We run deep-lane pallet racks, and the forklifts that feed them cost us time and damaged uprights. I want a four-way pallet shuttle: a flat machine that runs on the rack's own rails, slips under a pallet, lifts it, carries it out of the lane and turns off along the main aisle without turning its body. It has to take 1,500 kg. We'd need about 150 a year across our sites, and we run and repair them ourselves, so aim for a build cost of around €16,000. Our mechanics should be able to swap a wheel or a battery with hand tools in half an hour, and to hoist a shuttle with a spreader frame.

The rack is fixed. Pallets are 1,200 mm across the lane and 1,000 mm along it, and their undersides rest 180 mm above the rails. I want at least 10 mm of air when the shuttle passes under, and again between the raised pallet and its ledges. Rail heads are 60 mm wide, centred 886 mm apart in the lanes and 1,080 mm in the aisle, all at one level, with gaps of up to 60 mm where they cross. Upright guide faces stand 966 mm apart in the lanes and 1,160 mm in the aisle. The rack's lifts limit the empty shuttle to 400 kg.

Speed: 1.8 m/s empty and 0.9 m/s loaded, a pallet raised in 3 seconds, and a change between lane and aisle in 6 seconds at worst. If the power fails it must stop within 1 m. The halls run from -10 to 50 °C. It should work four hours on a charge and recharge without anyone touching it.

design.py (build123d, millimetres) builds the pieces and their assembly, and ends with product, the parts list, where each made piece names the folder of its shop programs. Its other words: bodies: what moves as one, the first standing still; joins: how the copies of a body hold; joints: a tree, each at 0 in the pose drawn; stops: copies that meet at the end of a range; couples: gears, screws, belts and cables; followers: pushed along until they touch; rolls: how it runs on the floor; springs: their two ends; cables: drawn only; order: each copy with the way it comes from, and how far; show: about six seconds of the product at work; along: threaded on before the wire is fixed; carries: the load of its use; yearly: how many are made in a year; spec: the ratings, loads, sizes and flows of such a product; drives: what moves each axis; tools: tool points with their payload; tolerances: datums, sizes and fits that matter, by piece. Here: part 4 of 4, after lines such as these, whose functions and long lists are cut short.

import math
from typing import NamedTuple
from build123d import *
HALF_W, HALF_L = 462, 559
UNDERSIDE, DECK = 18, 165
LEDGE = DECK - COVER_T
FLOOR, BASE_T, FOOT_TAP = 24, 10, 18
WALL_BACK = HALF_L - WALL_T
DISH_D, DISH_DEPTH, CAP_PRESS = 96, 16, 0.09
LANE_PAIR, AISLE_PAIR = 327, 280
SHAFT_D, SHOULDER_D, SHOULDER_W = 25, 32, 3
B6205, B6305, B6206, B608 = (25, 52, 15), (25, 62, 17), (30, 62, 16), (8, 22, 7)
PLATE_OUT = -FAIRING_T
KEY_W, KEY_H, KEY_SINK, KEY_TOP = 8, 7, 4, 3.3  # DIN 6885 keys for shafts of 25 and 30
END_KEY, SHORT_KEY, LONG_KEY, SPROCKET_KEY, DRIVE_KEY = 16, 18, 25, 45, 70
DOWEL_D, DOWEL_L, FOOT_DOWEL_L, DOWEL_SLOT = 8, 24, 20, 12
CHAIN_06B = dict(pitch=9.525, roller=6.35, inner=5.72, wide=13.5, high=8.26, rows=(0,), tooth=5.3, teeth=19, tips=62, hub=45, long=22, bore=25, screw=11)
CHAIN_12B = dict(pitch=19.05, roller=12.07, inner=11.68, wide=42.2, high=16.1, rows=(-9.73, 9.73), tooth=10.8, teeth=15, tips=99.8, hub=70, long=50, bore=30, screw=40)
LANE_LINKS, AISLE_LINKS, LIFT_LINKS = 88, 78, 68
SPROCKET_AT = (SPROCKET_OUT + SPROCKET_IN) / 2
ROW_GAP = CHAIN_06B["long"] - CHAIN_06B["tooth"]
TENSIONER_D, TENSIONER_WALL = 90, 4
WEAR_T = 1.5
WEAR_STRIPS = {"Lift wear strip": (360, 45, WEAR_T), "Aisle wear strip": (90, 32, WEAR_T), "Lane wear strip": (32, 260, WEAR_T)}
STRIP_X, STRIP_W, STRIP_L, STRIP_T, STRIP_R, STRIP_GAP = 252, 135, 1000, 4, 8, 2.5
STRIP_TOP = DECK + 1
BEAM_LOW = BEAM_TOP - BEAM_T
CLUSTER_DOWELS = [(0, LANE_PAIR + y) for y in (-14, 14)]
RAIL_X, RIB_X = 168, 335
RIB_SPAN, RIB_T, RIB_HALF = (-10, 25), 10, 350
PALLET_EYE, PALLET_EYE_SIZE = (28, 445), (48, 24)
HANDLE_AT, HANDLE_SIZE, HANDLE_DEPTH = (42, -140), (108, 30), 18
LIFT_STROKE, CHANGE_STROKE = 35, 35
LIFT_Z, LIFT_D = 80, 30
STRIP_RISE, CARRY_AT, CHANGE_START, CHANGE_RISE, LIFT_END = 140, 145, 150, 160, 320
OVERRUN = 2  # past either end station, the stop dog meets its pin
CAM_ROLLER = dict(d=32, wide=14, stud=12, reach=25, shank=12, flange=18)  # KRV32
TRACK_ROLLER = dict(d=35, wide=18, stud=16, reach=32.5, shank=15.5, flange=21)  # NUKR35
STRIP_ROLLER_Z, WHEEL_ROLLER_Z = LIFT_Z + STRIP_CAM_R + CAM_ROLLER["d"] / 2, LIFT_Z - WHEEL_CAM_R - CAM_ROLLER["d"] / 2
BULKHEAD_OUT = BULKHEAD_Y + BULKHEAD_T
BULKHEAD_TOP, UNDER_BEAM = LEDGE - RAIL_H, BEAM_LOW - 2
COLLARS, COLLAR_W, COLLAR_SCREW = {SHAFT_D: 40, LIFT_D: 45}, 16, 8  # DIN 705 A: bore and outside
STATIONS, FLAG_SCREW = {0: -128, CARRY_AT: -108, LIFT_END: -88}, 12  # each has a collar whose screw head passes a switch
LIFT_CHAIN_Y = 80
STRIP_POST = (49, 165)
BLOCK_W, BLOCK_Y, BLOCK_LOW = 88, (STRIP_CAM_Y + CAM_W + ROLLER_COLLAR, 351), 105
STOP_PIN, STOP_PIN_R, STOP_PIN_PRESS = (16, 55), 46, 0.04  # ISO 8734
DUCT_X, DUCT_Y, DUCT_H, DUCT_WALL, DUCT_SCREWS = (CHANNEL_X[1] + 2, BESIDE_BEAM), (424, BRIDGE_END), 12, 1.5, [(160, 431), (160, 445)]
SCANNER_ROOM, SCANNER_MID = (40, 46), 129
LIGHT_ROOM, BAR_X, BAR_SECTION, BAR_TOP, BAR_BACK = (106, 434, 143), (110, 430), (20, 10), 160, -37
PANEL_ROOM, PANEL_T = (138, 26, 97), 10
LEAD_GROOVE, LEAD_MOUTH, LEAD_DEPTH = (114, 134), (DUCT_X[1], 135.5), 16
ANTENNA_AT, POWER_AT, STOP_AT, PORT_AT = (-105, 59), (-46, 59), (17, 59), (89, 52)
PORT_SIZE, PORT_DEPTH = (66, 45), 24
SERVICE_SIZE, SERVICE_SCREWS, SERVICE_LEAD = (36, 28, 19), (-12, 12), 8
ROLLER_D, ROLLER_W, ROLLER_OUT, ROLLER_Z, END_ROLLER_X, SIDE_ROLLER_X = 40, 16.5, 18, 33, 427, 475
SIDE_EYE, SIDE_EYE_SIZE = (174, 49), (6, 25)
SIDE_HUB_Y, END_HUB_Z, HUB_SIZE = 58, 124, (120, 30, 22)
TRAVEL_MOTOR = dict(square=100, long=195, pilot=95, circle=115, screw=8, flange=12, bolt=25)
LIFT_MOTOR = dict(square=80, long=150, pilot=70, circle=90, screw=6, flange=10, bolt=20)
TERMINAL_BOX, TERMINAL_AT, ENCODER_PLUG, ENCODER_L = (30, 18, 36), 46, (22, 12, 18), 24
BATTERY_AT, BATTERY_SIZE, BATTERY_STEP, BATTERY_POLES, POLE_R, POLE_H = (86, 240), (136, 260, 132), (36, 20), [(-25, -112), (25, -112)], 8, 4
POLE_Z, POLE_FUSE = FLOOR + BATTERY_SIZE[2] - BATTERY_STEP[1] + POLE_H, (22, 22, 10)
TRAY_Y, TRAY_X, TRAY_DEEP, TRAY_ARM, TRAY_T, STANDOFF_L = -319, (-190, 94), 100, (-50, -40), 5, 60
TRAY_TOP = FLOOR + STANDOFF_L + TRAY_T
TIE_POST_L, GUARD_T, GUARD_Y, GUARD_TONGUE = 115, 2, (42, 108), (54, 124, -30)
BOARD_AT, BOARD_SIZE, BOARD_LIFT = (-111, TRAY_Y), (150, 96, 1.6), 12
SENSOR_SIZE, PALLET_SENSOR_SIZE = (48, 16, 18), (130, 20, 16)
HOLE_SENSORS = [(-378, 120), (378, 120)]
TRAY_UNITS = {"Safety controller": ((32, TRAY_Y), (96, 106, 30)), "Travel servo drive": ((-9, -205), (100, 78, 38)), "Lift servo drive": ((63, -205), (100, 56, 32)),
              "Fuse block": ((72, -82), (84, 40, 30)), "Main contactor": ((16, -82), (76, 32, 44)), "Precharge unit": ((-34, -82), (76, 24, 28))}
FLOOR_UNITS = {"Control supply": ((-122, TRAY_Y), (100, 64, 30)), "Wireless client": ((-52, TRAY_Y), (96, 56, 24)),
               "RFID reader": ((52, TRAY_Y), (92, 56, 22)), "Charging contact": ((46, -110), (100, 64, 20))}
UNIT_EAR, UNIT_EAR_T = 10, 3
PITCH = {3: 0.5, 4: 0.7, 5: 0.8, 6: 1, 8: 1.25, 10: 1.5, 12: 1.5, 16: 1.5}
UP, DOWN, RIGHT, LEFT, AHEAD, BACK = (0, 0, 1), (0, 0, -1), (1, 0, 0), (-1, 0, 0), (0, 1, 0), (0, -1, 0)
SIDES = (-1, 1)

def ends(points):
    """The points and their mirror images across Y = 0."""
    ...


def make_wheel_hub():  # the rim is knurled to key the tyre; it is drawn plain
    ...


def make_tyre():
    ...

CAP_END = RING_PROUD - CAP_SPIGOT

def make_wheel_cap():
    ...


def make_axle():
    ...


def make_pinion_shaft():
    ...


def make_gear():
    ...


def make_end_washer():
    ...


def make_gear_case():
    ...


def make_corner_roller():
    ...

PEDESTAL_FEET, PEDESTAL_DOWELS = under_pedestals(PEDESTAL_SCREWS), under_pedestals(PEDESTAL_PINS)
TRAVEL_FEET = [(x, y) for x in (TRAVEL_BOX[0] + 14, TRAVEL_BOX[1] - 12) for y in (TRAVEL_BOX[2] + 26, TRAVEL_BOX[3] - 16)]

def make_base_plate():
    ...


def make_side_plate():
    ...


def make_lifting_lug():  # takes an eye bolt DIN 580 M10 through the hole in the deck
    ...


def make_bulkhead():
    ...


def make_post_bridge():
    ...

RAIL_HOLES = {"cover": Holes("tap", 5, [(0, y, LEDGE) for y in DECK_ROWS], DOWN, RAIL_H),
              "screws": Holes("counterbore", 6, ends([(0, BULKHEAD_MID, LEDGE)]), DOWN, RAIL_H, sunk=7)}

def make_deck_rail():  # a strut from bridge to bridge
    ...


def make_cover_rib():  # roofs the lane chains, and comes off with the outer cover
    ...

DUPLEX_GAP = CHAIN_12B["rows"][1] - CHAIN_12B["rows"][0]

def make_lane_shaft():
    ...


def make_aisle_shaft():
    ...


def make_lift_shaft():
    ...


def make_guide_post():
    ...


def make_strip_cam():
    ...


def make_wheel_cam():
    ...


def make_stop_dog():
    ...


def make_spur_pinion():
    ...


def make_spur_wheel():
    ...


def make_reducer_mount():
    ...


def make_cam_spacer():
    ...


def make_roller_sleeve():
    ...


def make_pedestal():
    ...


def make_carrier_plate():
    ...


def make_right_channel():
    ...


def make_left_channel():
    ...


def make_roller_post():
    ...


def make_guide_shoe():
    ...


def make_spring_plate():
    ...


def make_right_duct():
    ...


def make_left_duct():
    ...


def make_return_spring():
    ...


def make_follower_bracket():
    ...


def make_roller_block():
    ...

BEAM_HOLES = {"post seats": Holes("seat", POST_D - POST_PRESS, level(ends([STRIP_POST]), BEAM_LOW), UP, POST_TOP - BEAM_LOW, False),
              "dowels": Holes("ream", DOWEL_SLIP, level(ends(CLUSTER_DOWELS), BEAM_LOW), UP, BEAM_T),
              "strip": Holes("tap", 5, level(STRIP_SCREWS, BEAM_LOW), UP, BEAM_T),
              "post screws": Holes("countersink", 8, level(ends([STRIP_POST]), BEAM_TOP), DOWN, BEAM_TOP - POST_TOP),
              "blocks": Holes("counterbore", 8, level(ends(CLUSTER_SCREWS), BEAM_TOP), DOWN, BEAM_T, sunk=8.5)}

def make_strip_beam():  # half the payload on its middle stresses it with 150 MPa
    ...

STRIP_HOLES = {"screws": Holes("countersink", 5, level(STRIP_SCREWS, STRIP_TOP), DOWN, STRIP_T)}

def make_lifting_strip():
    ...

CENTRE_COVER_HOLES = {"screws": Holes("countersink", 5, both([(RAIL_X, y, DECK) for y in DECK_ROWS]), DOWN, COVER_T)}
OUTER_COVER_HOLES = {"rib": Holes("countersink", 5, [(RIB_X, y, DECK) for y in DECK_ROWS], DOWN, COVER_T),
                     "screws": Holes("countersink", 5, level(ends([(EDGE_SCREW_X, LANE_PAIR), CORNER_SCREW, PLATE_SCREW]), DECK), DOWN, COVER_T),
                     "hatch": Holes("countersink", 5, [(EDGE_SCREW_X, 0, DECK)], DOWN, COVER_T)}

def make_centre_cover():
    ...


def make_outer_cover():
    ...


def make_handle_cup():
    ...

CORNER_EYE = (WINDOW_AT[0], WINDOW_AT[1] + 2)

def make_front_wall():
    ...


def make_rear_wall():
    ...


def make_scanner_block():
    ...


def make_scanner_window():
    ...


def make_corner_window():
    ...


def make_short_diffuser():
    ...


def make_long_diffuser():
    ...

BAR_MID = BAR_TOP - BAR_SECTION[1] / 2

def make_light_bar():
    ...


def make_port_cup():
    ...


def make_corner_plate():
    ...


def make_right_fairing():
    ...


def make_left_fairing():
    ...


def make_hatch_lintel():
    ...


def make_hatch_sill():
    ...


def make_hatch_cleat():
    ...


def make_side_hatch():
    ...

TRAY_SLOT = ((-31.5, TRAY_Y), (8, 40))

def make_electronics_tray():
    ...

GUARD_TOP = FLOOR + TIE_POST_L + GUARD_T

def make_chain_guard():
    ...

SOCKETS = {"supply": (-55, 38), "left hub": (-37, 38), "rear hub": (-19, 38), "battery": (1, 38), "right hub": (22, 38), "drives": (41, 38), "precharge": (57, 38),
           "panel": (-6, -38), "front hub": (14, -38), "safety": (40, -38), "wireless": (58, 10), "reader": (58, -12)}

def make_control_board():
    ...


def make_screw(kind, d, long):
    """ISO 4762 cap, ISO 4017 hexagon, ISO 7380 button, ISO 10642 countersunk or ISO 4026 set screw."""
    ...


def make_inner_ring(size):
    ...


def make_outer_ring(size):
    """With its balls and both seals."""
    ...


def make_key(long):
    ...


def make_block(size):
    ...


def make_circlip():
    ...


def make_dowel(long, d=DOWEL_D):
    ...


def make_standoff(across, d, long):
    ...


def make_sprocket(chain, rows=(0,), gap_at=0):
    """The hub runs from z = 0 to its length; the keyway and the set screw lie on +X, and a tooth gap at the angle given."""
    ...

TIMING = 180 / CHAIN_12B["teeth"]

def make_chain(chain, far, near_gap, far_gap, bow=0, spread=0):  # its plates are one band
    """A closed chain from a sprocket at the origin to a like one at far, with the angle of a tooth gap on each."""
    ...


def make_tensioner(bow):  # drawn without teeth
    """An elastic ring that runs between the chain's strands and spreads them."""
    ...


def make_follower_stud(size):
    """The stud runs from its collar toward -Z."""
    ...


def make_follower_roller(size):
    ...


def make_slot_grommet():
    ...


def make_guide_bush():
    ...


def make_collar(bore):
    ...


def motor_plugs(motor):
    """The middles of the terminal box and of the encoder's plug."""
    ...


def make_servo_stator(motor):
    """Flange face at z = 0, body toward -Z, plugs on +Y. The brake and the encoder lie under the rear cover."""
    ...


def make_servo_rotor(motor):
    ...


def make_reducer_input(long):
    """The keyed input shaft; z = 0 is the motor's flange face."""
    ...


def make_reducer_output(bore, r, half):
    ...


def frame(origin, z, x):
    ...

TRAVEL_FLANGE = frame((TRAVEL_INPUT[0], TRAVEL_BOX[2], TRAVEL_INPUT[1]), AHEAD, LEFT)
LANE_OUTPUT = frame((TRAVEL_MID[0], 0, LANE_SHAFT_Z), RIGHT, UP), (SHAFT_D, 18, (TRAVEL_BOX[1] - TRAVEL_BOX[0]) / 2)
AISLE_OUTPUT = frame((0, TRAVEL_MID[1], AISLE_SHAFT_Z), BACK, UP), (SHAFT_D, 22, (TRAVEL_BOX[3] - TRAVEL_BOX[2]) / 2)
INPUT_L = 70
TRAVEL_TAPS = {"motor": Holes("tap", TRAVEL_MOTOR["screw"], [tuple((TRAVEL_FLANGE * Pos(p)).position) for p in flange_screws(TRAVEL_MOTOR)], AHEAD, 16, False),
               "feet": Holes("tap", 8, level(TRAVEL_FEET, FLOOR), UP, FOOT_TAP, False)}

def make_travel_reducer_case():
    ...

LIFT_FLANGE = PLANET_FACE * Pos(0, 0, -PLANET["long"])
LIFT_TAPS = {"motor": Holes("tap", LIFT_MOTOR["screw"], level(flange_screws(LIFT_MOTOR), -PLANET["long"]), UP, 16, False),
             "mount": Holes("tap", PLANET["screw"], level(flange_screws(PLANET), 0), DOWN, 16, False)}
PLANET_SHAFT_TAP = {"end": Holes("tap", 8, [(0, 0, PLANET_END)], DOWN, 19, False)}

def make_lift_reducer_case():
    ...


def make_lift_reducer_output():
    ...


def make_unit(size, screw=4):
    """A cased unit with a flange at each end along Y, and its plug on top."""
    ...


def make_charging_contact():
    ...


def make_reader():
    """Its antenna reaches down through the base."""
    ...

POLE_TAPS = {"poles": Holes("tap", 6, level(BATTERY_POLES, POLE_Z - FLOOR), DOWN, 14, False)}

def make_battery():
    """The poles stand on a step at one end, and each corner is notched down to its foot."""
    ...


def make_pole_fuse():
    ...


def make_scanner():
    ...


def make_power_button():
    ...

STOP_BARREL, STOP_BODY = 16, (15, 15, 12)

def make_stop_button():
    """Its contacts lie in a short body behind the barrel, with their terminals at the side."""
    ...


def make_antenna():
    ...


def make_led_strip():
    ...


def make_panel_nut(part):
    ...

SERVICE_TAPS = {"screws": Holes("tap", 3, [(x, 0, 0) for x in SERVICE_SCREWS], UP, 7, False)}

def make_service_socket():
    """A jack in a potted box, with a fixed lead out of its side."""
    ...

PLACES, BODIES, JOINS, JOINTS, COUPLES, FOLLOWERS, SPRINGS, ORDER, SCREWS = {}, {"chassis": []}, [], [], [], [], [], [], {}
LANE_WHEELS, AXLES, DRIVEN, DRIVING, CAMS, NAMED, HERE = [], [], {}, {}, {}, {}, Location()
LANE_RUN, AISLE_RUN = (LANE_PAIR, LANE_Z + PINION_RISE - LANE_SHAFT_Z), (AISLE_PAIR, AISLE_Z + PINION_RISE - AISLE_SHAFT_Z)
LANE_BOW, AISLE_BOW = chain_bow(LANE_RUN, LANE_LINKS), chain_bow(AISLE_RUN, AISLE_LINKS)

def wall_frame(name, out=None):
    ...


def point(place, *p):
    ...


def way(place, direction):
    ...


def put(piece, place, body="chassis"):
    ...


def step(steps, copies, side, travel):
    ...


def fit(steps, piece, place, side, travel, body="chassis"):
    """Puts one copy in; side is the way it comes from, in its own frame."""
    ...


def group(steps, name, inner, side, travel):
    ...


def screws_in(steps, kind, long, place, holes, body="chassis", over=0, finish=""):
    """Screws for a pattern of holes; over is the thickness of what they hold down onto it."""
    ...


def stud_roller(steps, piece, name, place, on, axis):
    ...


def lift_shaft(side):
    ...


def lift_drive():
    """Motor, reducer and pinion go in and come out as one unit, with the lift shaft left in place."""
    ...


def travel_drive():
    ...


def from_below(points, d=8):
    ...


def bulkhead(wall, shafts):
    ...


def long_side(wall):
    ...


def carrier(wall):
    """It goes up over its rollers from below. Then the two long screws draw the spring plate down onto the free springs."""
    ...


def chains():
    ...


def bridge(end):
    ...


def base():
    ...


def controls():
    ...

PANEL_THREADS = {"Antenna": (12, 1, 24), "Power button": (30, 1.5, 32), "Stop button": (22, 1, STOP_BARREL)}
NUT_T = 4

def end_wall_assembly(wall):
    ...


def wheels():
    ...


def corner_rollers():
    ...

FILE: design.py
def strip(side):
    name = "right" if side > 0 else "left"
    place, body, steps = Rot(0, 0, 90 - 90 * side) * Pos(STRIP_X, 0), name + " pallet lift", []
    beam = fit(steps, "Strip beam", place, UP, 10, body)
    JOINS.extend([post, beam, "press"] for post in step(steps, [put("Guide post", place * Pos(x, y, UNDERSIDE), body) for x, y in ends([STRIP_POST])], DOWN, 20))
    screws_in(steps, "countersunk", 20, place, BEAM_HOLES["post screws"], body)
    for end in SIDES:
        block, inner = place * Rot(0, 0, 90 - 90 * end), []
        copy = fit(inner, "Roller block", block, UP, 10, body)
        pins = step(inner, [put("Dowel 8x24", block * Pos(x, y, BEAM_LOW - DOWEL_L / 2), body) for x, y in CLUSTER_DOWELS], UP, 20)
        JOINS.extend([pin, copy, "press"] for pin in pins)
        roller = stud_roller(inner, "Cam follower", f"{name} cam roller {1 + (end > 0)}", block * frame((0, BLOCK_Y[0], STRIP_ROLLER_Z), BACK, RIGHT), body, AHEAD)
        group(steps, f"{name} roller block {1 + (end > 0)}", inner, DOWN, 20)
    screws_in(steps, "cap", 25, place, BEAM_HOLES["blocks"], body, finish="black ")
    NAMED[body] = fit(steps, "Lifting strip", place, UP, 10, body)
    screws_in(steps, "countersunk", 16, place, STRIP_HOLES["screws"], body, finish="black ")
    group(ORDER, name + " strip", steps, UP, 160)
    FOLLOWERS.append({"joint": body, "between": [roller, CAMS["strip", side, side]], "toward": -1})
    JOINTS.append({"name": body, "type": "slide", "on": "chassis", "moves": body, "at": point(place, *STRIP_POST, 100), "axis": list(UP), "range": [0, LIFT_STROKE]})


def covers():
    for x in (-RAIL_X, RAIL_X):
        fit(ORDER, "Deck rail", Pos(x, 0), UP, 30)
        screws_in(ORDER, "cap", 16, Pos(x, 0), RAIL_HOLES["screws"])
    steps = []
    JOINS.append([fit(steps, "Centre cover", HERE, UP, 10), fit(steps, "Handle cup", Pos(*HANDLE_AT, LEDGE), DOWN, 10), "glue"])
    group(ORDER, "centre cover with handle", steps, UP, 40)
    screws_in(ORDER, "countersunk", 12, HERE, CENTRE_COVER_HOLES["screws"])
    for wall, place in (("right", HERE), ("left", Rot(0, 0, 180))):
        steps = []
        rib = fit(steps, "Cover rib", place * Pos(RIB_X, 0), UP, 10)
        for end in SIDES:
            JOINS.append([fit(steps, "Lane wear strip", place * Pos(HALF_W + SPROCKET_AT, end * LANE_PAIR / 2, LEDGE - RIB_T - WEAR_T), DOWN, 10), rib, "glue"])
        fit(steps, "Outer cover", place, UP, 10)
        screws_in(steps, "countersunk", 12, place, OUTER_COVER_HOLES["rib"])
        group(ORDER, wall + " cover with rib", steps, UP, 30)
        screws_in(ORDER, "countersunk", 12, place, OUTER_COVER_HOLES["screws"])
        steps, side = [], wall_frame(wall)
        JOINS.append([fit(steps, "Side hatch", side, UP, 10), fit(steps, "Hatch cleat", side, DOWN, 40), "weld"])
        group(ORDER, wall + " hatch", steps, way(side, UP), 45)
        screws_in(ORDER, "countersunk", 40, place, OUTER_COVER_HOLES["hatch"])


def lay_out():
    base()
    shafts = {side: lift_shaft(side) for side in SIDES}
    from_below(PEDESTAL_FEET)
    lift_drive()
    travel_drive()
    for wall in ("front", "rear"):
        bulkhead(wall, shafts)
    for wall in ("left", "right"):
        long_side(wall)
    from_below(TRAVEL_FEET)  # by now its two shafts have lined the reducer up
    for wall in ("front", "rear"):
        carrier(wall)
    chains()
    for end in SIDES:
        bridge(end)
    controls()
    wheels()
    for wall in ("front", "rear"):
        end_wall_assembly(wall)
    corner_rollers()
    for side in SIDES:
        strip(side)
    covers()


lay_out()


def copies(piece, shape):
    return [place * shape for place in PLACES[piece]]


def screw_copies(piece):
    return copies(piece, make_screw(*SCREWS[piece]))


if __name__ == "__main__":
    assembly = Compound(children=[
        *copies("Front wall", make_front_wall()),  # Front wall
        *copies("Rear wall", make_rear_wall()),  # Rear wall
        *copies("Right fairing", make_right_fairing()),  # Right fairing
        *copies("Left fairing", make_left_fairing()),  # Left fairing
        *copies("Hatch lintel", make_hatch_lintel()),  # Hatch lintel
        *copies("Hatch sill", make_hatch_sill()),  # Hatch sill
        *copies("Side hatch", make_side_hatch()),  # Side hatch
        *copies("Hatch cleat", make_hatch_cleat()),  # Hatch cleat
        *copies("Centre cover", make_centre_cover()),  # Centre cover
        *copies("Outer cover", make_outer_cover()),  # Outer cover
        *copies("Lifting strip", make_lifting_strip()),  # Lifting strip
        *copies("Strip beam", make_strip_beam()),  # Strip beam
        *copies("Roller block", make_roller_block()),  # Roller block
        *copies("Scanner block", make_scanner_block()),  # Scanner block
        *copies("Scanner window", make_scanner_window()),  # Scanner window
        *copies("Corner window", make_corner_window()),  # Corner window
        *copies("Short diffuser", make_short_diffuser()),  # Short diffuser
        *copies("Long diffuser", make_long_diffuser()),  # Long diffuser
        *copies("Light bar", make_light_bar()),  # Light bar
        *copies("Corner plate", make_corner_plate()),  # Corner plate
        *copies("Handle cup", make_handle_cup()),  # Handle cup
        *copies("Port cup", make_port_cup()),  # Port cup
        *copies("Wheel hub", make_wheel_hub()),  # Wheel hub
        *copies("Tyre", make_tyre()),  # Tyre
        *copies("Wheel cap", make_wheel_cap()),  # Wheel cap
        *copies("Corner roller", make_corner_roller()),  # Corner roller
        *copies("Roller sleeve", make_roller_sleeve()),  # Roller sleeve
        *copies("Cam spacer", make_cam_spacer()),  # Cam spacer
        *copies("End washer", make_end_washer()),  # End washer
        *copies("Axle", make_axle()),  # Axle
        *copies("Pinion shaft", make_pinion_shaft()),  # Pinion shaft
        *copies("Gear", make_gear()),  # Gear
        *copies("Gear case", make_gear_case()),  # Gear case
        *copies("Side plate", make_side_plate()),  # Side plate
        *copies("Lifting lug", make_lifting_lug()),  # Lifting lug
        *copies("Bulkhead", make_bulkhead()),  # Bulkhead
        *copies("Base plate", make_base_plate()),  # Base plate
        *copies("Post bridge", make_post_bridge()),  # Post bridge
        *copies("Deck rail", make_deck_rail()),  # Deck rail
        *copies("Cover rib", make_cover_rib()),  # Cover rib
        *copies("Chain guard", make_chain_guard()),  # Chain guard
        *copies("Left duct", make_left_duct()),  # Left duct
        *copies("Right duct", make_right_duct()),  # Right duct
        *copies("Carrier plate", make_carrier_plate()),  # Carrier plate
        *copies("Left channel", make_left_channel()),  # Left channel
        *copies("Right channel", make_right_channel()),  # Right channel
        *copies("Roller post", make_roller_post()),  # Roller post
        *copies("Guide shoe", make_guide_shoe()),  # Guide shoe
        *copies("Spring plate", make_spring_plate()),  # Spring plate
        *copies("Return spring", make_return_spring()),  # Return spring
        *copies("Follower bracket", make_follower_bracket()),  # Follower bracket
        *copies("Pedestal", make_pedestal()),  # Pedestal
        *copies("Guide post", make_guide_post()),  # Guide post
        *copies("Lane shaft", make_lane_shaft()),  # Lane shaft
        *copies("Aisle shaft", make_aisle_shaft()),  # Aisle shaft
        *copies("Lift shaft", make_lift_shaft()),  # Lift shaft
        *copies("Strip cam", make_strip_cam()),  # Strip cam
        *copies("Wheel cam", make_wheel_cam()),  # Wheel cam
        *copies("Stop dog", make_stop_dog()),  # Stop dog
        *copies("Spur pinion", make_spur_pinion()),  # Spur pinion
        *copies("Spur wheel", make_spur_wheel()),  # Spur wheel
        *copies("Reducer mount", make_reducer_mount()),  # Reducer mount
        *copies("Electronics tray", make_electronics_tray()),  # Electronics tray
        *copies("Control board", make_control_board()),  # Control board
        *copies("Travel servo stator", make_servo_stator(TRAVEL_MOTOR)),  # Travel servo stator
        *copies("Travel servo rotor", make_servo_rotor(TRAVEL_MOTOR)),  # Travel servo rotor
        *copies("Lift servo stator", make_servo_stator(LIFT_MOTOR)),  # Lift servo stator
        *copies("Lift servo rotor", make_servo_rotor(LIFT_MOTOR)),  # Lift servo rotor
        *copies("Travel reducer case", make_travel_reducer_case()),  # Travel reducer case
        *copies("Travel reducer input", make_reducer_input(INPUT_L)),  # Travel reducer input
        *copies("Travel reducer lane output", make_reducer_output(*LANE_OUTPUT[1])),  # Travel reducer lane output
        *copies("Travel reducer aisle output", make_reducer_output(*AISLE_OUTPUT[1])),  # Travel reducer aisle output
        *copies("Lift reducer case", make_lift_reducer_case()),  # Lift reducer case
        *copies("Lift reducer input", make_reducer_input(INPUT_L)),  # Lift reducer input
        *copies("Lift reducer output", make_lift_reducer_output()),  # Lift reducer output
        *copies("Sprocket 06B", make_sprocket(CHAIN_06B)),  # Sprocket 06B
        *copies("Double sprocket 06B", make_sprocket(CHAIN_06B, (0, ROW_GAP))),  # Double sprocket 06B
        *copies("Sprocket 12B", make_sprocket(CHAIN_12B, (0, DUPLEX_GAP))),  # Sprocket 12B
        *copies("Timed sprocket 12B", make_sprocket(CHAIN_12B, (0, DUPLEX_GAP), TIMING)),  # Timed sprocket 12B
        *copies("Lane chain", make_chain(CHAIN_06B, LANE_RUN, 90, 90, *LANE_BOW)),  # Lane chain
        *copies("Aisle chain", make_chain(CHAIN_06B, AISLE_RUN, 90, 90, *AISLE_BOW)),  # Aisle chain
        *copies("Lift chain", make_chain(CHAIN_12B, (2 * STRIP_X, 0), TIMING, 0)),  # Lift chain
        *copies("Lane chain tensioner", make_tensioner(LANE_BOW[0])),  # Lane chain tensioner
        *copies("Aisle chain tensioner", make_tensioner(AISLE_BOW[0])),  # Aisle chain tensioner
        *copies("Lift wear strip", make_block(WEAR_STRIPS["Lift wear strip"])),  # Lift wear strip
        *copies("Aisle wear strip", make_block(WEAR_STRIPS["Aisle wear strip"])),  # Aisle wear strip
        *copies("Lane wear strip", make_block(WEAR_STRIPS["Lane wear strip"])),  # Lane wear strip
        *copies("Cam follower stud", make_follower_stud(CAM_ROLLER)),  # Cam follower stud
        *copies("Cam follower roller", make_follower_roller(CAM_ROLLER)),  # Cam follower roller
        *copies("Track follower stud", make_follower_stud(TRACK_ROLLER)),  # Track follower stud
        *copies("Track follower roller", make_follower_roller(TRACK_ROLLER)),  # Track follower roller
        *copies("Shaft collar 25", make_collar(SHAFT_D)),  # Shaft collar 25
        *copies("Shaft collar 30", make_collar(LIFT_D)),  # Shaft collar 30
        *copies("Guide bush", make_guide_bush()),  # Guide bush
        *copies("Bearing 6205 inner ring", make_inner_ring(B6205)),  # Bearing 6205 inner ring
        *copies("Bearing 6205 outer ring", make_outer_ring(B6205)),  # Bearing 6205 outer ring
        *copies("Bearing 6206 inner ring", make_inner_ring(B6206)),  # Bearing 6206 inner ring
        *copies("Bearing 6206 outer ring", make_outer_ring(B6206)),  # Bearing 6206 outer ring
        *copies("Bearing 6305 inner ring", make_inner_ring(B6305)),  # Bearing 6305 inner ring
        *copies("Bearing 6305 outer ring", make_outer_ring(B6305)),  # Bearing 6305 outer ring
        *copies("Bearing 608 inner ring", make_inner_ring(B608)),  # Bearing 608 inner ring
        *copies("Bearing 608 outer ring", make_outer_ring(B608)),  # Bearing 608 outer ring
        *copies("Circlip", make_circlip()),  # Circlip
        *copies("Key 8x7x16", make_block((END_KEY, KEY_W, KEY_H))),  # Key 8x7x16
        *copies("Key 8x7x18", make_key(SHORT_KEY)),  # Key 8x7x18
        *copies("Key 8x7x25", make_key(LONG_KEY)),  # Key 8x7x25
        *copies("Key 8x7x45", make_key(SPROCKET_KEY)),  # Key 8x7x45
        *copies("Key 8x7x70", make_key(DRIVE_KEY)),  # Key 8x7x70
        *copies("Dowel 8x24", make_dowel(DOWEL_L)),  # Dowel 8x24
        *copies("Dowel 8x20", make_dowel(FOOT_DOWEL_L)),  # Dowel 8x20
        *copies("Stop pin", make_dowel(STOP_PIN[1], STOP_PIN[0])),  # Stop pin
        *copies("Battery module", make_battery()),  # Battery module
        *copies("Travel servo drive", make_unit(TRAY_UNITS["Travel servo drive"][1])),  # Travel servo drive
        *copies("Lift servo drive", make_unit(TRAY_UNITS["Lift servo drive"][1])),  # Lift servo drive
        *copies("Main contactor", make_unit(TRAY_UNITS["Main contactor"][1])),  # Main contactor
        *copies("Precharge unit", make_unit(TRAY_UNITS["Precharge unit"][1])),  # Precharge unit
        *copies("Safety controller", make_unit(TRAY_UNITS["Safety controller"][1])),  # Safety controller
        *copies("Fuse block", make_unit(TRAY_UNITS["Fuse block"][1])),  # Fuse block
        *copies("Main fuse", make_pole_fuse()),  # Main fuse
        *copies("Control supply", make_unit(FLOOR_UNITS["Control supply"][1])),  # Control supply
        *copies("Wireless client", make_unit(FLOOR_UNITS["Wireless client"][1])),  # Wireless client
        *copies("RFID reader", make_reader()),  # RFID reader
        *copies("Charging contact", make_charging_contact()),  # Charging contact
        *copies("Sensor hub", make_unit(HUB_SIZE)),  # Sensor hub
        *copies("Address hole sensor", make_unit(SENSOR_SIZE, 3)),  # Address hole sensor
        *copies("Cam switch", make_unit(SENSOR_SIZE, 3)),  # Cam switch
        *copies("Side sensor", make_unit(SENSOR_SIZE, 3)),  # Side sensor
        *copies("Corner sensor", make_unit(SENSOR_SIZE, 3)),  # Corner sensor
        *copies("Pallet sensor", make_unit(PALLET_SENSOR_SIZE, 3)),  # Pallet sensor
        *copies("Laser scanner", make_scanner()),  # Laser scanner
        *copies("LED strip", make_led_strip()),  # LED strip
        *copies("Antenna", make_antenna()),  # Antenna
        *copies("Power button", make_power_button()),  # Power button
        *copies("Stop button", make_stop_button()),  # Stop button
        *copies("Service socket", make_service_socket()),  # Service socket
        *copies("Antenna nut", make_panel_nut("Antenna")),  # Antenna nut
        *copies("Power button nut", make_panel_nut("Power button")),  # Power button nut
        *copies("Stop button nut", make_panel_nut("Stop button")),  # Stop button nut
        *copies("Tray standoff", make_standoff(10, 6, STANDOFF_L)),  # Tray standoff
        *copies("Tie post", make_standoff(10, 6, TIE_POST_L)),  # Tie post
        *copies("Slot grommet", make_slot_grommet()),  # Slot grommet
        *copies("Board standoff", make_standoff(5.5, 3, BOARD_LIFT)),  # Board standoff
        *screw_copies("Cap screw M5x20"),  # Cap screw M5x20
        *screw_copies("Cap screw M5x40"),  # Cap screw M5x40
        *screw_copies("Cap screw M6x10"),  # Cap screw M6x10
        *screw_copies("Cap screw M6x16"),  # Cap screw M6x16
        *screw_copies("Cap screw M6x20"),  # Cap screw M6x20
        *screw_copies("Cap screw M6x25, thread lock"),  # Cap screw M6x25, thread lock
        *screw_copies("Cap screw M6x30"),  # Cap screw M6x30
        *screw_copies("Cap screw M6x45"),  # Cap screw M6x45
        *screw_copies("Cap screw M8x12, thread lock"),  # Cap screw M8x12, thread lock
        *screw_copies("Cap screw M8x20"),  # Cap screw M8x20
        *screw_copies("Black cap screw M8x25"),  # Black cap screw M8x25
        *screw_copies("Cap screw M8x25"),  # Cap screw M8x25
        *screw_copies("Cap screw M8x45"),  # Cap screw M8x45
        *screw_copies("Cap screw M10x55"),  # Cap screw M10x55
        *screw_copies("Cap screw M10x85"),  # Cap screw M10x85
        *screw_copies("Hexagon screw M8x60, thread lock"),  # Hexagon screw M8x60, thread lock
        *screw_copies("Button screw M3x8"),  # Button screw M3x8
        *screw_copies("Button screw M4x8, nylon patch"),  # Button screw M4x8, nylon patch
        *screw_copies("Button screw M6x12"),  # Button screw M6x12
        *screw_copies("Button screw M6x20"),  # Button screw M6x20
        *screw_copies("Button screw M8x20, thread lock"),  # Button screw M8x20, thread lock
        *screw_copies("Button screw M8x25, thread lock"),  # Button screw M8x25, thread lock
        *screw_copies("Countersunk screw M5x12"),  # Countersunk screw M5x12
        *screw_copies("Countersunk screw M5x40"),  # Countersunk screw M5x40
        *screw_copies("Black countersunk screw M5x16"),  # Black countersunk screw M5x16
        *screw_copies("Countersunk screw M8x20, thread lock"),  # Countersunk screw M8x20, thread lock
        *screw_copies("Set screw M6x6, thread lock"),  # Set screw M6x6, thread lock
        *screw_copies("Set screw M8x8, thread lock"),  # Set screw M8x8, thread lock
    ])

# ---------------------------------------------------------------- electrics
# 48 V: two LiFePO4 modules in series, 80 A steady and 160 A peak. The 80 A main fuse is bolted to the plus pole. Single cores of 16 mm2 (d 8) run to the fuse block,
#       and on to both servo drives: minus directly, plus through the contactor. The precharge unit bridges the contactor with 22 ohm for a second before it closes.
#       The charging contact feeds the block's 40 A fuse with 30 A by two cores of 6 mm2 (d 5.5); its diode keeps the bare plates dead.
# 24 V: the control supply, 6 A, fed by a twin cable from the block's 5 A fuse. It runs the board, the hubs with their sensors and lamps, and the safety controller.
# 5 V and 3.3 V: converters on the control board, 0.3 A, for the microcontroller and CAN.
# Travel motor (50 A, 130 A peak): travel servo drive, by three cores of 10 mm2 (d 6.5). Brake and encoder have a lead each.
# Lift motor (19 A, limited to 18 A, which is 600 N m at the lift shafts): lift servo drive, by three cores of 4 mm2 (d 4.5). Brake and encoder have a lead each.
# All single cores bear 125 C. Both drives take CAN and the 24 V of their logic from the board by the drive bus. The battery's management boards report on the battery bus.
# Stop: the stop button's two contacts, and each scanner's two safe outputs, go as separate, test-pulsed channels to the safety controller, by cables of their own.
#       It has the drives brake at peak torque, and then takes away both torque-off channels of each drive, the brakes' 24 V and the contactor's coil.
#       It reads back the contactor's mirror contact and the drives' torque-off state, and allows no start until they agree. The board can only ask for a start.
#       2 m/s is for the empty shuttle. With a pallet it runs at 1 m/s, and stops in 0.3 m, or in 0.75 m on the spring brake alone.
# Power button: it latches. Its contacts and lamp go to the board by the panel cable; one contact passes on through the battery bus and switches the battery's output on.
# Corner, side, pallet and address hole sensors, cam switches and LED strips: one lead each to the hub of their side; one trunk from each hub to the board.
# RFID reader and wireless client: one cable each to the board. Antenna and service socket: one cable each to the wireless client.
# An end wall is wired on the bench; with the cover off, its leads are laid into the ducts and plugged in from above.
# Plugs and lugs on the bought units, and the ties that hold the cables to guard, posts and rails, are left out

BEND_RADII = 3.1
HUB_PLUG = BULKHEAD_OUT + HUB_SIZE[2] - 3
SIDE_PLUG = HALF_W + PLATE_OUT + HUB_SIZE[2] - 3
GROOVE_FLOOR = WALL_BACK + LEAD_DEPTH - 2.5
ON_GUARD, IN_DUCT, UNDER_BAR = GUARD_TOP + 4.5, BULKHEAD_TOP - DUCT_H + 4, LIGHT_ROOM[2] + 3.5
DUCT_LANES = [DUCT_X[0] + 4 + 4.4 * k for k in range(4)]


def cable(d, corners, finish="black rubber", place=HERE):
    """A cable of straight runs between its corners, each corner bent round."""
    corners = [Vector(point(place, *c)) for c in corners]
    ways = [(b - a).normalized() for a, b in zip(corners, corners[1:])]
    through = [(corners[0], ways[0])]
    for corner, before, after in zip(corners[1:], ways, ways[1:]):
        back = BEND_RADII * d * math.tan(math.radians(before.get_angle(after)) / 2)
        middle = corner + (after - before).normalized() * (math.hypot(back, BEND_RADII * d) - BEND_RADII * d)
        through += [(corner - before * back, before), (middle, (before + after).normalized()), (corner + after * back, after)]
    through.append((corners[-1], ways[-1]))
    return {"d": d, "finish": finish, "through": [["chassis", [round(v, 2) for v in p], [round(v, 4) for v in w]] for p, w in through]}


def plug(unit, x=0, y=0):
    """A point on top of a unit's plug."""
    at, size = {**TRAY_UNITS, **FLOOR_UNITS}[unit]
    return at[0] + x, at[1] + y, size[2] + (TRAY_TOP if unit in TRAY_UNITS else FLOOR)


def board_socket(name):
    return BOARD_AT[0] + SOCKETS[name][0], BOARD_AT[1] + SOCKETS[name][1], TRAY_TOP + BOARD_LIFT + BOARD_SIZE[2]


def rising(start, z):
    return [start, (*start[:2], z)]


def falling(end, z):
    return rising(end, z)[::-1]


def jumper(d, start, end, z, finish="black rubber"):
    return cable(d, rising(start, z) + falling(end, z), finish)


def terminal(unit, face, along, up):
    """A point on one side of a unit's case."""
    (x, y), (long, wide, _) = {**TRAY_UNITS, **FLOOR_UNITS}[unit]
    z = up + (TRAY_TOP if unit in TRAY_UNITS else FLOOR)
    return (x + face[0] * wide / 2, y + along, z) if face[0] else (x + along, y + face[1] * (long / 2 - UNIT_EAR), z)


def stepping(start, end, way_out, lead):
    """From one terminal to another that faces it, with a step aside between them."""
    return [start, tuple(Vector(start) + Vector(way_out) * lead), tuple(Vector(end) - Vector(way_out) * lead), end]


def turning_back(start, end, y):
    return [start, (start[0], y, start[2]), (end[0], y, end[2]), end]


def power_cables():
    red, pole_y, behind_tray = "red rubber", BATTERY_AT[1] + BATTERY_POLES[0][1], TRAY_ARM[1] + 10
    inner, outer = (BATTERY_AT[0] + x for x, _ in BATTERY_POLES)
    plus, minus, supply = plug("Fuse block", 10, 6), plug("Fuse block", -7, 6), terminal("Control supply", AHEAD, 22, 9)
    return [
        cable(8, [(POLE_R - inner, pole_y, POLE_Z), (inner - POLE_R, pole_y, POLE_Z)]),  # link between the modules
        cable(8, [(outer, pole_y - POLE_FUSE[1] / 2, ON_GUARD), (outer, 40, ON_GUARD), (plus[0], -20, ON_GUARD), *falling(plus, ON_GUARD)], red),  # battery plus
        cable(8, [(-outer, pole_y - 2.5, POLE_Z + 3.5), (-outer, LIFT_CHAIN_Y, ON_GUARD + 2.5), (minus[0], LIFT_CHAIN_Y, ON_GUARD), *falling(minus, ON_GUARD)]),  # battery minus
        cable(8, [terminal("Fuse block", LEFT, 0, 14), terminal("Main contactor", RIGHT, 0, 14)], red),
        cable(8, [terminal("Main contactor", BACK, -8, 21), terminal("Travel servo drive", AHEAD, 17, 21)], red),
        cable(8, stepping(terminal("Main contactor", BACK, 8, 21), terminal("Lift servo drive", AHEAD, -19, 21), BACK, 14), red),
        cable(8, stepping(terminal("Fuse block", BACK, -15, 11), terminal("Travel servo drive", AHEAD, 33, 11), BACK, 18)),
        cable(8, [terminal("Fuse block", BACK, 8, 11), terminal("Lift servo drive", AHEAD, 17, 11)]),
        cable(5, [terminal("Precharge unit", RIGHT, 0, 14), terminal("Main contactor", LEFT, 0, 14)]),
        *[cable(5.5, turning_back(terminal("Charging contact", AHEAD, 26 + x, 8), terminal("Fuse block", AHEAD, x, 12), behind_tray), finish) for x, finish in ((-12, "black rubber"), (0, red))],
        cable(5, [*turning_back(terminal("Fuse block", AHEAD, 13, 12), (97, -247, supply[2]), behind_tray), (supply[0], -247, supply[2]), supply]),
        cable(4, [*rising(plug("Control supply", 0, 8), 70), (-196, TRAY_Y + 8, 70), (-196, TRAY_Y + 8, 122), *falling(board_socket("supply"), 122)])]

def motor_cables():
    def on_motor(flange, motor, plug_index, side, along=0, up=0):
        (_, y, z), size = motor_plugs(motor)[plug_index], (TERMINAL_BOX, ENCODER_PLUG)[plug_index]
        return tuple(point(flange, side * size[0] / 2, y + up, z + along))
    leads = [cable(5, stepping(terminal("Travel servo drive", LEFT, -25, 23), on_motor(TRAVEL_FLANGE, TRAVEL_MOTOR, 1, -1), LEFT, 14), "green rubber")]
    start, end = plug("Lift servo drive", -12, -10), on_motor(LIFT_FLANGE, LIFT_MOTOR, 1, 1)
    leads.append(cable(5, [*rising(start, 137), (start[0], end[1], 137), end], "green rubber"))
    for k, (travel_d, lift_d, finish) in enumerate([(6.5, 4.5, "orange rubber")] * 3 + [(4, 4, "black rubber")]):  # three phases and the brake
        start, end = plug("Travel servo drive", -4, 10 * k - 15), on_motor(TRAVEL_FLANGE, TRAVEL_MOTOR, 0, -1, 8 * k - 12)
        leads.append(cable(travel_d, [*rising(start, 148), (-44, start[1], 148), (end[0] + 14, *end[1:]), end], finish))
        start, end = plug("Lift servo drive", 8 * k - 3, -10), on_motor(LIFT_FLANGE, LIFT_MOTOR, 0, 1, 8 * k - 12, 4)
        leads.append(cable(lift_d, [*rising(start, end[2]), (start[0], *end[1:]), end], finish))
    return leads


def board_cables():
    front, rear, left, right, battery, precharge = (board_socket(name) for name in ("front hub", "rear hub", "left hub", "right hub", "battery", "precharge"))
    slot_x, hub_top, battery_y = TRAY_SLOT[0][0], SIDE_HUB_Y + HUB_SIZE[1] / 2, BATTERY_AT[1] - 80
    side_end = lambda s: [(s * 432, s * 48, 110), (s * 432, s * 40, hub_top)]
    return [
        jumper(4, board_socket("drives"), plug("Travel servo drive", -30, -17), 140),  # drive bus
        jumper(4, plug("Travel servo drive", 27, 10), plug("Lift servo drive", -17, 10), 143),
        cable(3, [*rising(precharge, 152), (precharge[0], -110, 152), *falling(plug("Precharge unit"), 152)]),
        cable(3, [*rising(board_socket("wireless"), 122), (slot_x, TRAY_Y + 10, 122), plug("Wireless client", slot_x + 52, 10)]),
        cable(3, [*rising(board_socket("reader"), 122), (slot_x, TRAY_Y - 12, 122), (slot_x, TRAY_Y - 12, 53), plug("RFID reader", -25, -12)[:2] + (43,)]),
        cable(4, [*rising(battery, 148), (battery[0], 0, 154), *falling((-BATTERY_AT[0], BATTERY_AT[1] + BATTERY_POLES[0][1], POLE_Z - POLE_H), 154)]),  # battery bus
        cable(4, [(BATTERY_SIZE[0] / 2 - BATTERY_AT[0], battery_y, 120), (BATTERY_AT[0] - BATTERY_SIZE[0] / 2, battery_y, 120)]),
        cable(5, [*rising(front, 118.5), (front[0], -HUB_PLUG, 118.5), (-25, -HUB_PLUG, 118.5)]),  # trunks
        cable(5, [*rising(rear, 144), (-146, -30, 144), (-146, 112, 144), (-168, 140, 134), (-168, 330, 134), (-168, 360, 112), (-168, HUB_PLUG, 112), (-25, HUB_PLUG, 117)]),
        cable(5, [*rising(left, 134), (left[0], -48, 134), (-180, -48, 134), (-215, -48, 110), *side_end(-1)]),
        cable(5, [*rising(right, 148), (right[0], 34, 153), (130, 34, 153), (185, 34, 110), (265, 34, 110), (295, 48, 110), *side_end(1)])]


def through_duct(side, lane, deep, z=IN_DUCT):
    """Along the front bulkhead, through one of the ducts, and so deep into the wall."""
    x = side * DUCT_LANES[lane]
    y = -HUB_PLUG - 1 + DUCT_LANES[lane] - DUCT_LANES[0]
    return [(side * 150, y, z), (x, y, z), (x, -deep, z)]


def to_scanner():
    behind, z = -WALL_BACK - 2.8, IN_DUCT - 0.5
    return [*through_duct(1, 0, GROOVE_FLOOR - 4.5), (150, 4.5 - GROOVE_FLOOR, IN_DUCT), (128, behind, z), (SCANNER_ROOM[0] / 2 - 2, behind, z)]


def safety_cables():
    stop, scanner = (terminal("Safety controller", RIGHT, y, 19) for y in (-16, -26))
    rear_wall = [(-x, -y, z) for x, y, z in to_scanner()[2:]]
    return [
        jumper(4, board_socket("safety"), plug("Safety controller", -42, -13), 134),
        jumper(4, plug("Safety controller", -22, 16), plug("Travel servo drive", 19, -16), 140),
        jumper(4, plug("Safety controller", 10, 16), plug("Lift servo drive", -21, -17), 134),
        cable(4, [*rising(plug("Safety controller", 0, 16), 137), (32, -130, 137), plug("Main contactor", 6, -14)[:2] + (130,)]),
        cable(4, [stop, (109, *stop[1:]), (109, -407, stop[2]), *through_duct(1, 1, GROOVE_FLOOR), (120, -GROOVE_FLOOR, IN_DUCT), (120, 6 - GROOVE_FLOOR, 84),
                  (STOP_AT[0], -GROOVE_FLOOR, 84), (STOP_AT[0], -GROOVE_FLOOR - 2, STOP_AT[1] + STOP_BODY[1] / 2)], "yellow rubber"),
        cable(4, [scanner, (103, *scanner[1:]), (103, -412, scanner[2]), *to_scanner()], "yellow rubber"),
        cable(4, [*rising(plug("Safety controller", -42, 14), 157), (-139, -250, 157), (-139, -30, 144), (-139, 116, 144), (-162, 142, 140), (-162, 330, 140), (-160, 360, 118),
                  (-160, 398, 118), (-DUCT_LANES[0], 418, IN_DUCT), *rear_wall], "yellow rubber")]


def panel_cables():
    panel, port_y = board_socket("panel"), PANEL_T + PORT_DEPTH - SERVICE_LEAD - HALF_L
    down_groove = lambda lane, deep, x, z=IN_DUCT: [*through_duct(-1, lane, deep, z), (x, -deep, z)]
    return [
        cable(4, [*rising(panel, 115.5), (panel[0], -402, 115.5), *down_groove(0, GROOVE_FLOOR - 4.5, -121), (-121, 4.5 - GROOVE_FLOOR, 78),
                  (POWER_AT[0] - 12, -GROOVE_FLOOR, POWER_AT[1] + 9)]),
        cable(3, [*rising(plug("Wireless client", -16, -14), 64), (-135, -366, 64), (-135, -404, 64), *down_groove(1, GROOVE_FLOOR, -124),
                  (-124, -GROOVE_FLOOR, 96), (-124, -GROOVE_FLOOR - 5, ANTENNA_AT[1]), (ANTENNA_AT[0] - 6, -GROOVE_FLOOR - 5, ANTENNA_AT[1])]),
        cable(4, [*rising(plug("Wireless client", -6, -14), 72), (-105, -364, 72), (-105, -418, 72), (-130, -418, IN_DUCT + 4.5), *down_groove(0, GROOVE_FLOOR - 4.5, -116.5, IN_DUCT + 4.5)[1:],
                  (-116.5, 4.5 - GROOVE_FLOOR, 83), (0, port_y, 93), (PORT_AT[0], port_y, 93), (PORT_AT[0], port_y, PORT_AT[1] + SERVICE_SIZE[1] / 2)])]


def end_hub_cables(place):
    """The leads of one end hub, drawn for the front."""
    led_y, eye_y = -HALF_L - BAR_BACK - BAR_SECTION[0] - 1.5, -WALL_BACK - 12

    def under_bar(side, lane, z, deep):
        *way_in, (x, _, _) = through_duct(side, lane, WALL_BACK)
        return [(side * 25, -HUB_PLUG, z), (side * 62, -HUB_PLUG, z), (side * 100, *way_in[0][1:]), way_in[1], (x, -490, IN_DUCT), (x, -514, UNDER_BAR), (x, deep, UNDER_BAR)]
    leads = [cable(3, [(0, -HUB_PLUG - 3, 133), (0, PALLET_SENSOR_SIZE[1] / 2 - PALLET_EYE[1], 140)], place=place)]
    for s in SIDES:
        leads += [cable(3, [*under_bar(s, 2, 131, led_y), (s * 210, led_y, UNDER_BAR), (s * 225, led_y, BAR_MID - 4)], place=place),
                  cable(4, [*under_bar(s, 3, 125, eye_y), *falling((s * CORNER_EYE[0], eye_y, CORNER_EYE[1] + SENSOR_SIZE[0] / 2 - UNIT_EAR), UNDER_BAR)], place=place)]
    return leads


def side_hub_cables(side):
    x, (sensor_x, sensor_y) = side * SIDE_PLUG, HOLE_SENSORS[side > 0]
    return [*[cable(4, [(x, s * 25, SIDE_EYE[1]), (x, s * (SIDE_EYE[0] - SENSOR_SIZE[1] / 2), SIDE_EYE[1])]) for s in SIDES],
            cable(4, [*rising((sensor_x, sensor_y, FLOOR + SENSOR_SIZE[2]), 96), (x, sensor_y, 96), (x, 80, 66), (x, 25, 66)])]


def switch_cables():
    start = UNIT_EAR - SENSOR_SIZE[0] / 2 - STRIP_X
    return [cable(3, [(start, y, 32), (-385, y, 32), (-385, y, 92), (-SIDE_PLUG, y, 92), (-SIDE_PLUG, y, 56 + 5 * k), (-SIDE_PLUG, -25, 56 + 5 * k)]) for k, y in enumerate(STATIONS.values())]


cables = [*power_cables(), *motor_cables(), *board_cables(), *safety_cables(), *panel_cables(), *end_hub_cables(HERE), *end_hub_cables(Rot(0, 0, 180)),
          *side_hub_cables(-1), *side_hub_cables(1), *switch_cables()]

# ---------------------------------------------------------------- product

RED, BLACK, ALUMINIUM, STEEL = "#de0f1a paint", "#1a1a1c paint", "aluminium 6061-T6", "mild steel S235"
MADE = {
    (ALUMINIUM, RED): ["Front wall", "Rear wall", "Right fairing", "Left fairing", "Hatch lintel", "Hatch cleat", "Scanner block", "Centre cover", "Outer cover"],
    ("aluminium 5052-H32", RED): ["Side hatch"],
    (STEEL, BLACK): ["Lifting strip"],
    (ALUMINIUM, BLACK): ["Wheel cap"],
    (ALUMINIUM, "#1a1a1c anodised"): ["Side plate", "Carrier plate", "Post bridge"],
    (ALUMINIUM, "aluminium"): ["Hatch sill", "Light bar", "Gear case", "Bulkhead", "Cover rib", "Chain guard", "Reducer mount", "Pedestal", "Electronics tray", "Wheel hub"],
    (STEEL, "blackened steel"): ["Deck rail", "Lifting lug", "Roller block", "Follower bracket", "Corner plate", "Spring plate"],
    ("structural steel S355", "blackened steel"): ["Base plate", "Strip beam"],
    ("steel C45", "blackened steel"): ["Corner roller", "Roller post", "Stop dog"],
    ("steel C45", "zinc steel"): ["End washer", "Cam spacer", "Roller sleeve"],
    ("alloy steel 42CrMo4", "steel"): ["Axle", "Pinion shaft", "Lane shaft", "Aisle shaft", "Lift shaft"],  # the long shafts from tempered bar, ground as sold to h6
    ("case-hardening steel 16MnCr5", "steel"): ["Gear", "Strip cam", "Wheel cam", "Spur pinion", "Spur wheel", "Left channel", "Right channel"],
    ("hardened shaft steel", "steel"): ["Guide post"],
    ("spring steel", "steel"): ["Return spring"],
    ("TPU", "#161618 plastic"): ["Tyre"],
    ("acrylic", "#0c0a0c plastic"): ["Scanner window", "Corner window"],
    ("resin", "#fff4f0 plastic"): ["Short diffuser", "Long diffuser"],
    ("PA12", "#141416 plastic"): ["Handle cup", "Port cup", "Left duct", "Right duct"],
    ("acetal (POM)", "white plastic"): ["Guide shoe"],
    ("FR4", "green plastic"): ["Control board"]}
STANDARDS = {"cap": "ISO4762", "hexagon": "ISO4017", "button": "ISO7380", "countersunk": "ISO10642", "set": "ISO4026"}


def bought(name, grams, finish="steel", material="steel", **more):
    return {"bought": name, "grams": grams, "finish": finish, "material": material, **more}


def thread(male, d, start, end, pitch=None):
    return {"male": male, "d": d, "pitch": pitch or PITCH[d], "from": list(start), "to": list(end)}


def tapped(table):
    return [thread(False, h.d, p, [round(v, 4) for v in Vector(p) + Vector(h.way) * h.depth]) for h in table.values() if h.kind == "tap" for p in h.at]


def sprocket_piece(name, chain, grams):
    return bought(name, grams, threads=[thread(False, 6, (chain["hub"] / 2, 0, chain["screw"]), (chain["bore"] / 2 + KEY_TOP, 0, chain["screw"]))])


def follower_pieces(piece, name, size, stud_grams, roller_grams):
    return {piece + " stud": bought(name, stud_grams, threads=[thread(True, size["stud"], (0, 0, -size["shank"]), (0, 0, -size["reach"]))]), piece + " roller": bought(name, roller_grams)}


def sensor(name, grams):
    return bought(name, grams, "black plastic", "ABS")


def panel_piece(part, name, grams, finish, material):
    d, pitch, long = PANEL_THREADS[part]
    return {part: bought(name, grams, finish, material, threads=[thread(True, d, (0, 0, 0), (0, 0, -long), pitch)]),
            part + " nut": bought(f"panel nut M{d} x {pitch}", round(0.4 * d), "nickel", "brass", threads=[thread(False, d, (0, 0, 0), (0, 0, NUT_T), pitch)])}


TRAVEL_SERVO = "DC servo motor 48 V 2 kW, 3000 rpm, 6.4 N m, 100 flange, with 8 N m spring brake and absolute encoder"
LIFT_SERVO = "DC servo motor 48 V 750 W, 3000 rpm, 2.39 N m, 80 flange, with 3.2 N m spring brake and absolute encoder"
TRAVEL_REDUCER = "shuttle reducer 10:1, two hollow outputs of 25 at right angles, 160 N m, sealed"
LIFT_REDUCER = "in-line planetary reducer 175:1, three stages, frame 115, keyed shaft 32, 330 N m rated, 590 N m peak, sealed"
BOUGHT = {
    "Travel servo stator": bought(TRAVEL_SERVO, 4700, "black paint", "aluminium"), "Travel servo rotor": bought(TRAVEL_SERVO, 1800),
    "Lift servo stator": bought(LIFT_SERVO, 2500, "black paint", "aluminium"), "Lift servo rotor": bought(LIFT_SERVO, 800),
    "Travel reducer case": bought(TRAVEL_REDUCER, 9500, "grey paint", "aluminium", threads=tapped(TRAVEL_TAPS)), "Travel reducer input": bought(TRAVEL_REDUCER, 150),
    "Travel reducer lane output": bought(TRAVEL_REDUCER, 830), "Travel reducer aisle output": bought(TRAVEL_REDUCER, 800),
    "Lift reducer case": bought(LIFT_REDUCER, 8200, "grey paint", threads=tapped(LIFT_TAPS)), "Lift reducer input": bought(LIFT_REDUCER, 300),
    "Lift reducer output": bought(LIFT_REDUCER, 1200, threads=tapped(PLANET_SHAFT_TAP)),
    "Sprocket 06B": sprocket_piece("sprocket 06B-1, 19 teeth, bore 25, keyway 8, hub faced to 22", CHAIN_06B, 220),
    "Double sprocket 06B": sprocket_piece("double sprocket for two chains 06B-1, 19 teeth, bore 25, keyway 8", CHAIN_06B, 260),
    "Sprocket 12B": sprocket_piece("duplex hub sprocket for chain 12B, z 15, finished bore 30 with set screw hole and keyway under a gap", CHAIN_12B, 1600),
    "Timed sprocket 12B": sprocket_piece("duplex hub sprocket for chain 12B, z 15, finished bore 30 with set screw hole and keyway under a tip", CHAIN_12B, 1600),
    **{f"{run} chain tensioner": bought(f"elastic ring tensioner for pitch 06B, free diameter {TENSIONER_D}", 9, "grey plastic", "TPU") for run in ("Lane", "Aisle")},
    **{piece: bought(f"self-adhesive polyamide wear strip {min(size[:2])} x {WEAR_T}, {max(size)} long", round(math.prod(size) / 880), "white plastic", "PA6") for piece, size in WEAR_STRIPS.items()},
    "Lane chain": bought(f"roller chain 06B-1, simplex, {LANE_LINKS} pitches", 345), "Aisle chain": bought(f"roller chain 06B-1, simplex, {AISLE_LINKS} pitches", 305),
    "Lift chain": bought(f"roller chain 12B-2, duplex, self-lubricating, {LIFT_LINKS} pitches", 3000),
    **follower_pieces("Cam follower", "full-complement needle cam follower KRV32, sealed, stud M12 x 1.5", CAM_ROLLER, 39, 64),
    **follower_pieces("Track follower", "roller cam follower NUKR35, sealed, stud M16 x 1.5", TRACK_ROLLER, 82, 95),
    **{f"Shaft collar {bore}": bought(f"shaft collar DIN 705 A {bore}", round(2.4 * d), threads=[thread(False, COLLAR_SCREW, (0, d / 2, COLLAR_W / 2), (0, bore / 2, COLLAR_W / 2))])
       for bore, d in COLLARS.items()},
    "Guide bush": bought("wrapped composite bush 25 x 28 x 20", 18, "bronze"),
    **{f"Bearing {size} {part} ring": {"bought": f"BEARING {size}"} for size in ("6205", "608") for part in ("inner", "outer")},
    **{f"Bearing {size} {part} ring": bought(f"sealed ball bearing {size}-2RS, {' x '.join(map(str, sizes))}", grams)
       for size, sizes, weights in (("6206", B6206, (65, 135)), ("6305", B6305, (70, 160))) for part, grams in zip(("inner", "outer"), weights)},
    **{f"Key 8x7x{long}": bought(f"parallel key DIN6885 {'B' if long == END_KEY else 'A'} 8 x 7 x {long}, steel C45", round(0.4 * long)) for long in (END_KEY, SHORT_KEY, LONG_KEY, SPROCKET_KEY, DRIVE_KEY)},
    **{f"Dowel 8x{long}": {"bought": f"ISO2338 8x{long}"} for long in (FOOT_DOWEL_L, DOWEL_L)},
    "Stop pin": bought(f"hardened dowel pin {STOP_PIN[0]} m6 x {STOP_PIN[1]}, steel, ISO 8734", 86),
    "Circlip": bought("bore circlip DIN 472 22 x 1, groove 23 x 1.1", 1, "blackened steel", "spring steel", flexible=True),
    "Battery module": bought("LiFePO4 battery module 24 V 40 Ah, 80 A, 160 A peak, with protection board, wake input, thermistor and heater", 11000, "#23262b paint", "steel", threads=tapped(POLE_TAPS)),
    "Travel servo drive": bought("DC servo drive 48 V 60 A, 150 A peak, CAN, two-channel safe torque off, brake output with its own supply", 480, "black paint", "aluminium"),
    "Lift servo drive": bought("DC servo drive 48 V 25 A, 60 A peak, CAN, two-channel safe torque off, brake output with its own supply", 280, "black paint", "aluminium"),
    "Main contactor": sensor("DC contactor 150 A with mirror contact, coil 24 V", 190), "Precharge unit": sensor("precharge relay with resistor 22 ohm 50 W, coil 24 V", 70),
    "Main fuse": sensor("battery terminal fuse 80 A 58 V, with insulating cap", 15), "Fuse block": sensor("terminal block 150 A 80 V, with fuses of 40 A and 5 A", 140),
    "Safety controller": bought("safety controller 24 V, PL e, five two-channel inputs, delayed safe outputs 2 A, CAN", 300, "yellow plastic", "ABS"),
    "Control supply": bought("DC converter 48 V to 24 V 150 W", 260, "aluminium", "aluminium"),
    "Wireless client": bought("industrial WLAN client 24 V 4 W", 150, "grey paint", "aluminium"),
    "RFID reader": sensor("RFID reader 13.56 MHz 24 V 2 W", 130), "Charging contact": sensor("charging contact block, two poles, 60 V 40 A, with blocking diode", 260),
    "Sensor hub": sensor("CAN sensor hub 24 V, 8 ports", 100), "Laser scanner": sensor("laser scanner 24 V 3 W, 8 m, two safe outputs", 70),
    "Corner sensor": sensor("laser distance sensor 24 V, 4 m", 14), "Side sensor": sensor("laser distance sensor 24 V, 4 m", 14),
    "Address hole sensor": sensor("photoelectric sensor 24 V, 100 mm", 14), "Cam switch": sensor("inductive proximity switch 24 V, 8 mm", 16),
    "Pallet sensor": sensor("photoelectric sensor bar 24 V, 300 mm", 60),
    "LED strip": bought("LED strip 24 V 3 W, 314 x 8", 8, "white plastic", "FR4"),
    **panel_piece("Antenna", "WLAN panel antenna, stud M12", 20, "#141416 plastic", "ABS"),
    **panel_piece("Power button", "latching push button 30 mm with lit ring, two contacts, 24 V 2 A", 70, "#d8101c paint", "aluminium"),
    **panel_piece("Stop button", "short-body latching stop button 22 mm for panels to 6, two opening contacts, 24 V 3 A", 35, "#141416 plastic", "PA6"),
    "Service socket": bought("surface socket RJ45 with latch and fixed side lead", 30, "#505256 paint", "zinc", threads=tapped(SERVICE_TAPS)),
    "Tray standoff": bought("steel spacer M6 x 60, hexagonal, tapped through", 28, threads=[thread(False, 6, (0, 0, 0), (0, 0, STANDOFF_L))]),
    "Tie post": bought(f"steel spacer M6 x {TIE_POST_L}, hexagonal, tapped through", 54, threads=[thread(False, 6, (0, 0, 0), (0, 0, TIE_POST_L))]),
    "Slot grommet": bought("oblong cable grommet 8 x 40, for 5 mm plate", 1, "black rubber", "rubber EPDM"),
    "Board standoff": bought("brass spacer M3 x 12, hexagonal, tapped through", 2, "brass", "brass", threads=[thread(False, 3, (0, 0, 0), (0, 0, BOARD_LIFT))]),
    **{piece: {"bought": f"{STANDARDS[kind]} M{d}x{long}", "finish": "blackened steel" if piece.startswith("Black") else "zinc steel"} for piece, (kind, d, long) in SCREWS.items()}}

PAYLOAD_KG = 1500
STRIPS = [(NAMED[f"{name} pallet lift"], side) for name, side in (("left", -1), ("right", 1))]

product = {
    "name": "Four-way pallet shuttle",
    "yearly": 150,
    "pieces": {**{piece: {"folder": piece.lower().replace(" ", "_"), "material": material, "finish": finish} for (material, finish), pieces in MADE.items() for piece in pieces}, **BOUGHT},
    "bodies": BODIES,
    "joins": JOINS,
    "joints": JOINTS,
    "stops": [{"joint": "lift", "at": at, "between": [NAMED["Stop dog"], NAMED["Stop pin"]]} for at in (-OVERRUN, LIFT_END + OVERRUN)],
    "couples": COUPLES,
    "followers": FOLLOWERS,  # each strip and each carrier rides on two cams, of which one is named
    "springs": SPRINGS,
    "drives": [{"joint": "travel", "by": NAMED["Travel"], "rated": 58, "peak": 150, "speed": 1800, "brake": True},
               {"joint": "lift", "by": NAMED["Lift"], "rated": 530, "peak": 600, "speed": 60, "brake": True}],
    "tools": [{"on": copy, "at": [side * STRIP_X, 0, STRIP_TOP], "payload_kg": PAYLOAD_KG / 2} for copy, side in STRIPS],
    "carries": [{"on": [copy for copy, _ in STRIPS], "newtons": round(PAYLOAD_KG * 9.81)}],
    "rolls": {"along": [0, 1, 0], "wheels": LANE_WHEELS, "driven_by": LANE_WHEELS[0][0]},  # on its aisle wheels it rolls along X as well
    "tolerances": {"Wheel hub": {"features": [{"at": [DISH_D / 2, 0, CAP_END / 2], "size": "JS7"}]},
                   "Wheel cap": {"features": [{"at": [(DISH_D + CAP_PRESS) / 2, 0, CAP_END / 2], "size": "js7"}]}},
    "cables": cables,
    "order": ORDER,
    "show": [{"move": {"travel": 540}, "seconds": 1.4},  # under the pallet
             {"move": {"lift": CARRY_AT}, "seconds": 1},  # strips up
             {"move": {"travel": 0}, "seconds": 1.4},  # out to the aisle
             {"move": {"lift": LIFT_END}, "seconds": 1},  # onto the aisle wheels
             {"light": True, "seconds": 0.5},
             {"move": {"lift": 0}, "seconds": 1.5}],
    "spec": {"size": [2 * (HALF_W + ROLLER_OUT), 2 * (HALF_L + ROLLER_OUT), STRIP_TOP], "grams": 330000, "volts": 48, "watts": 2750, "celsius": [-10, 50], "ambient": 50},
}
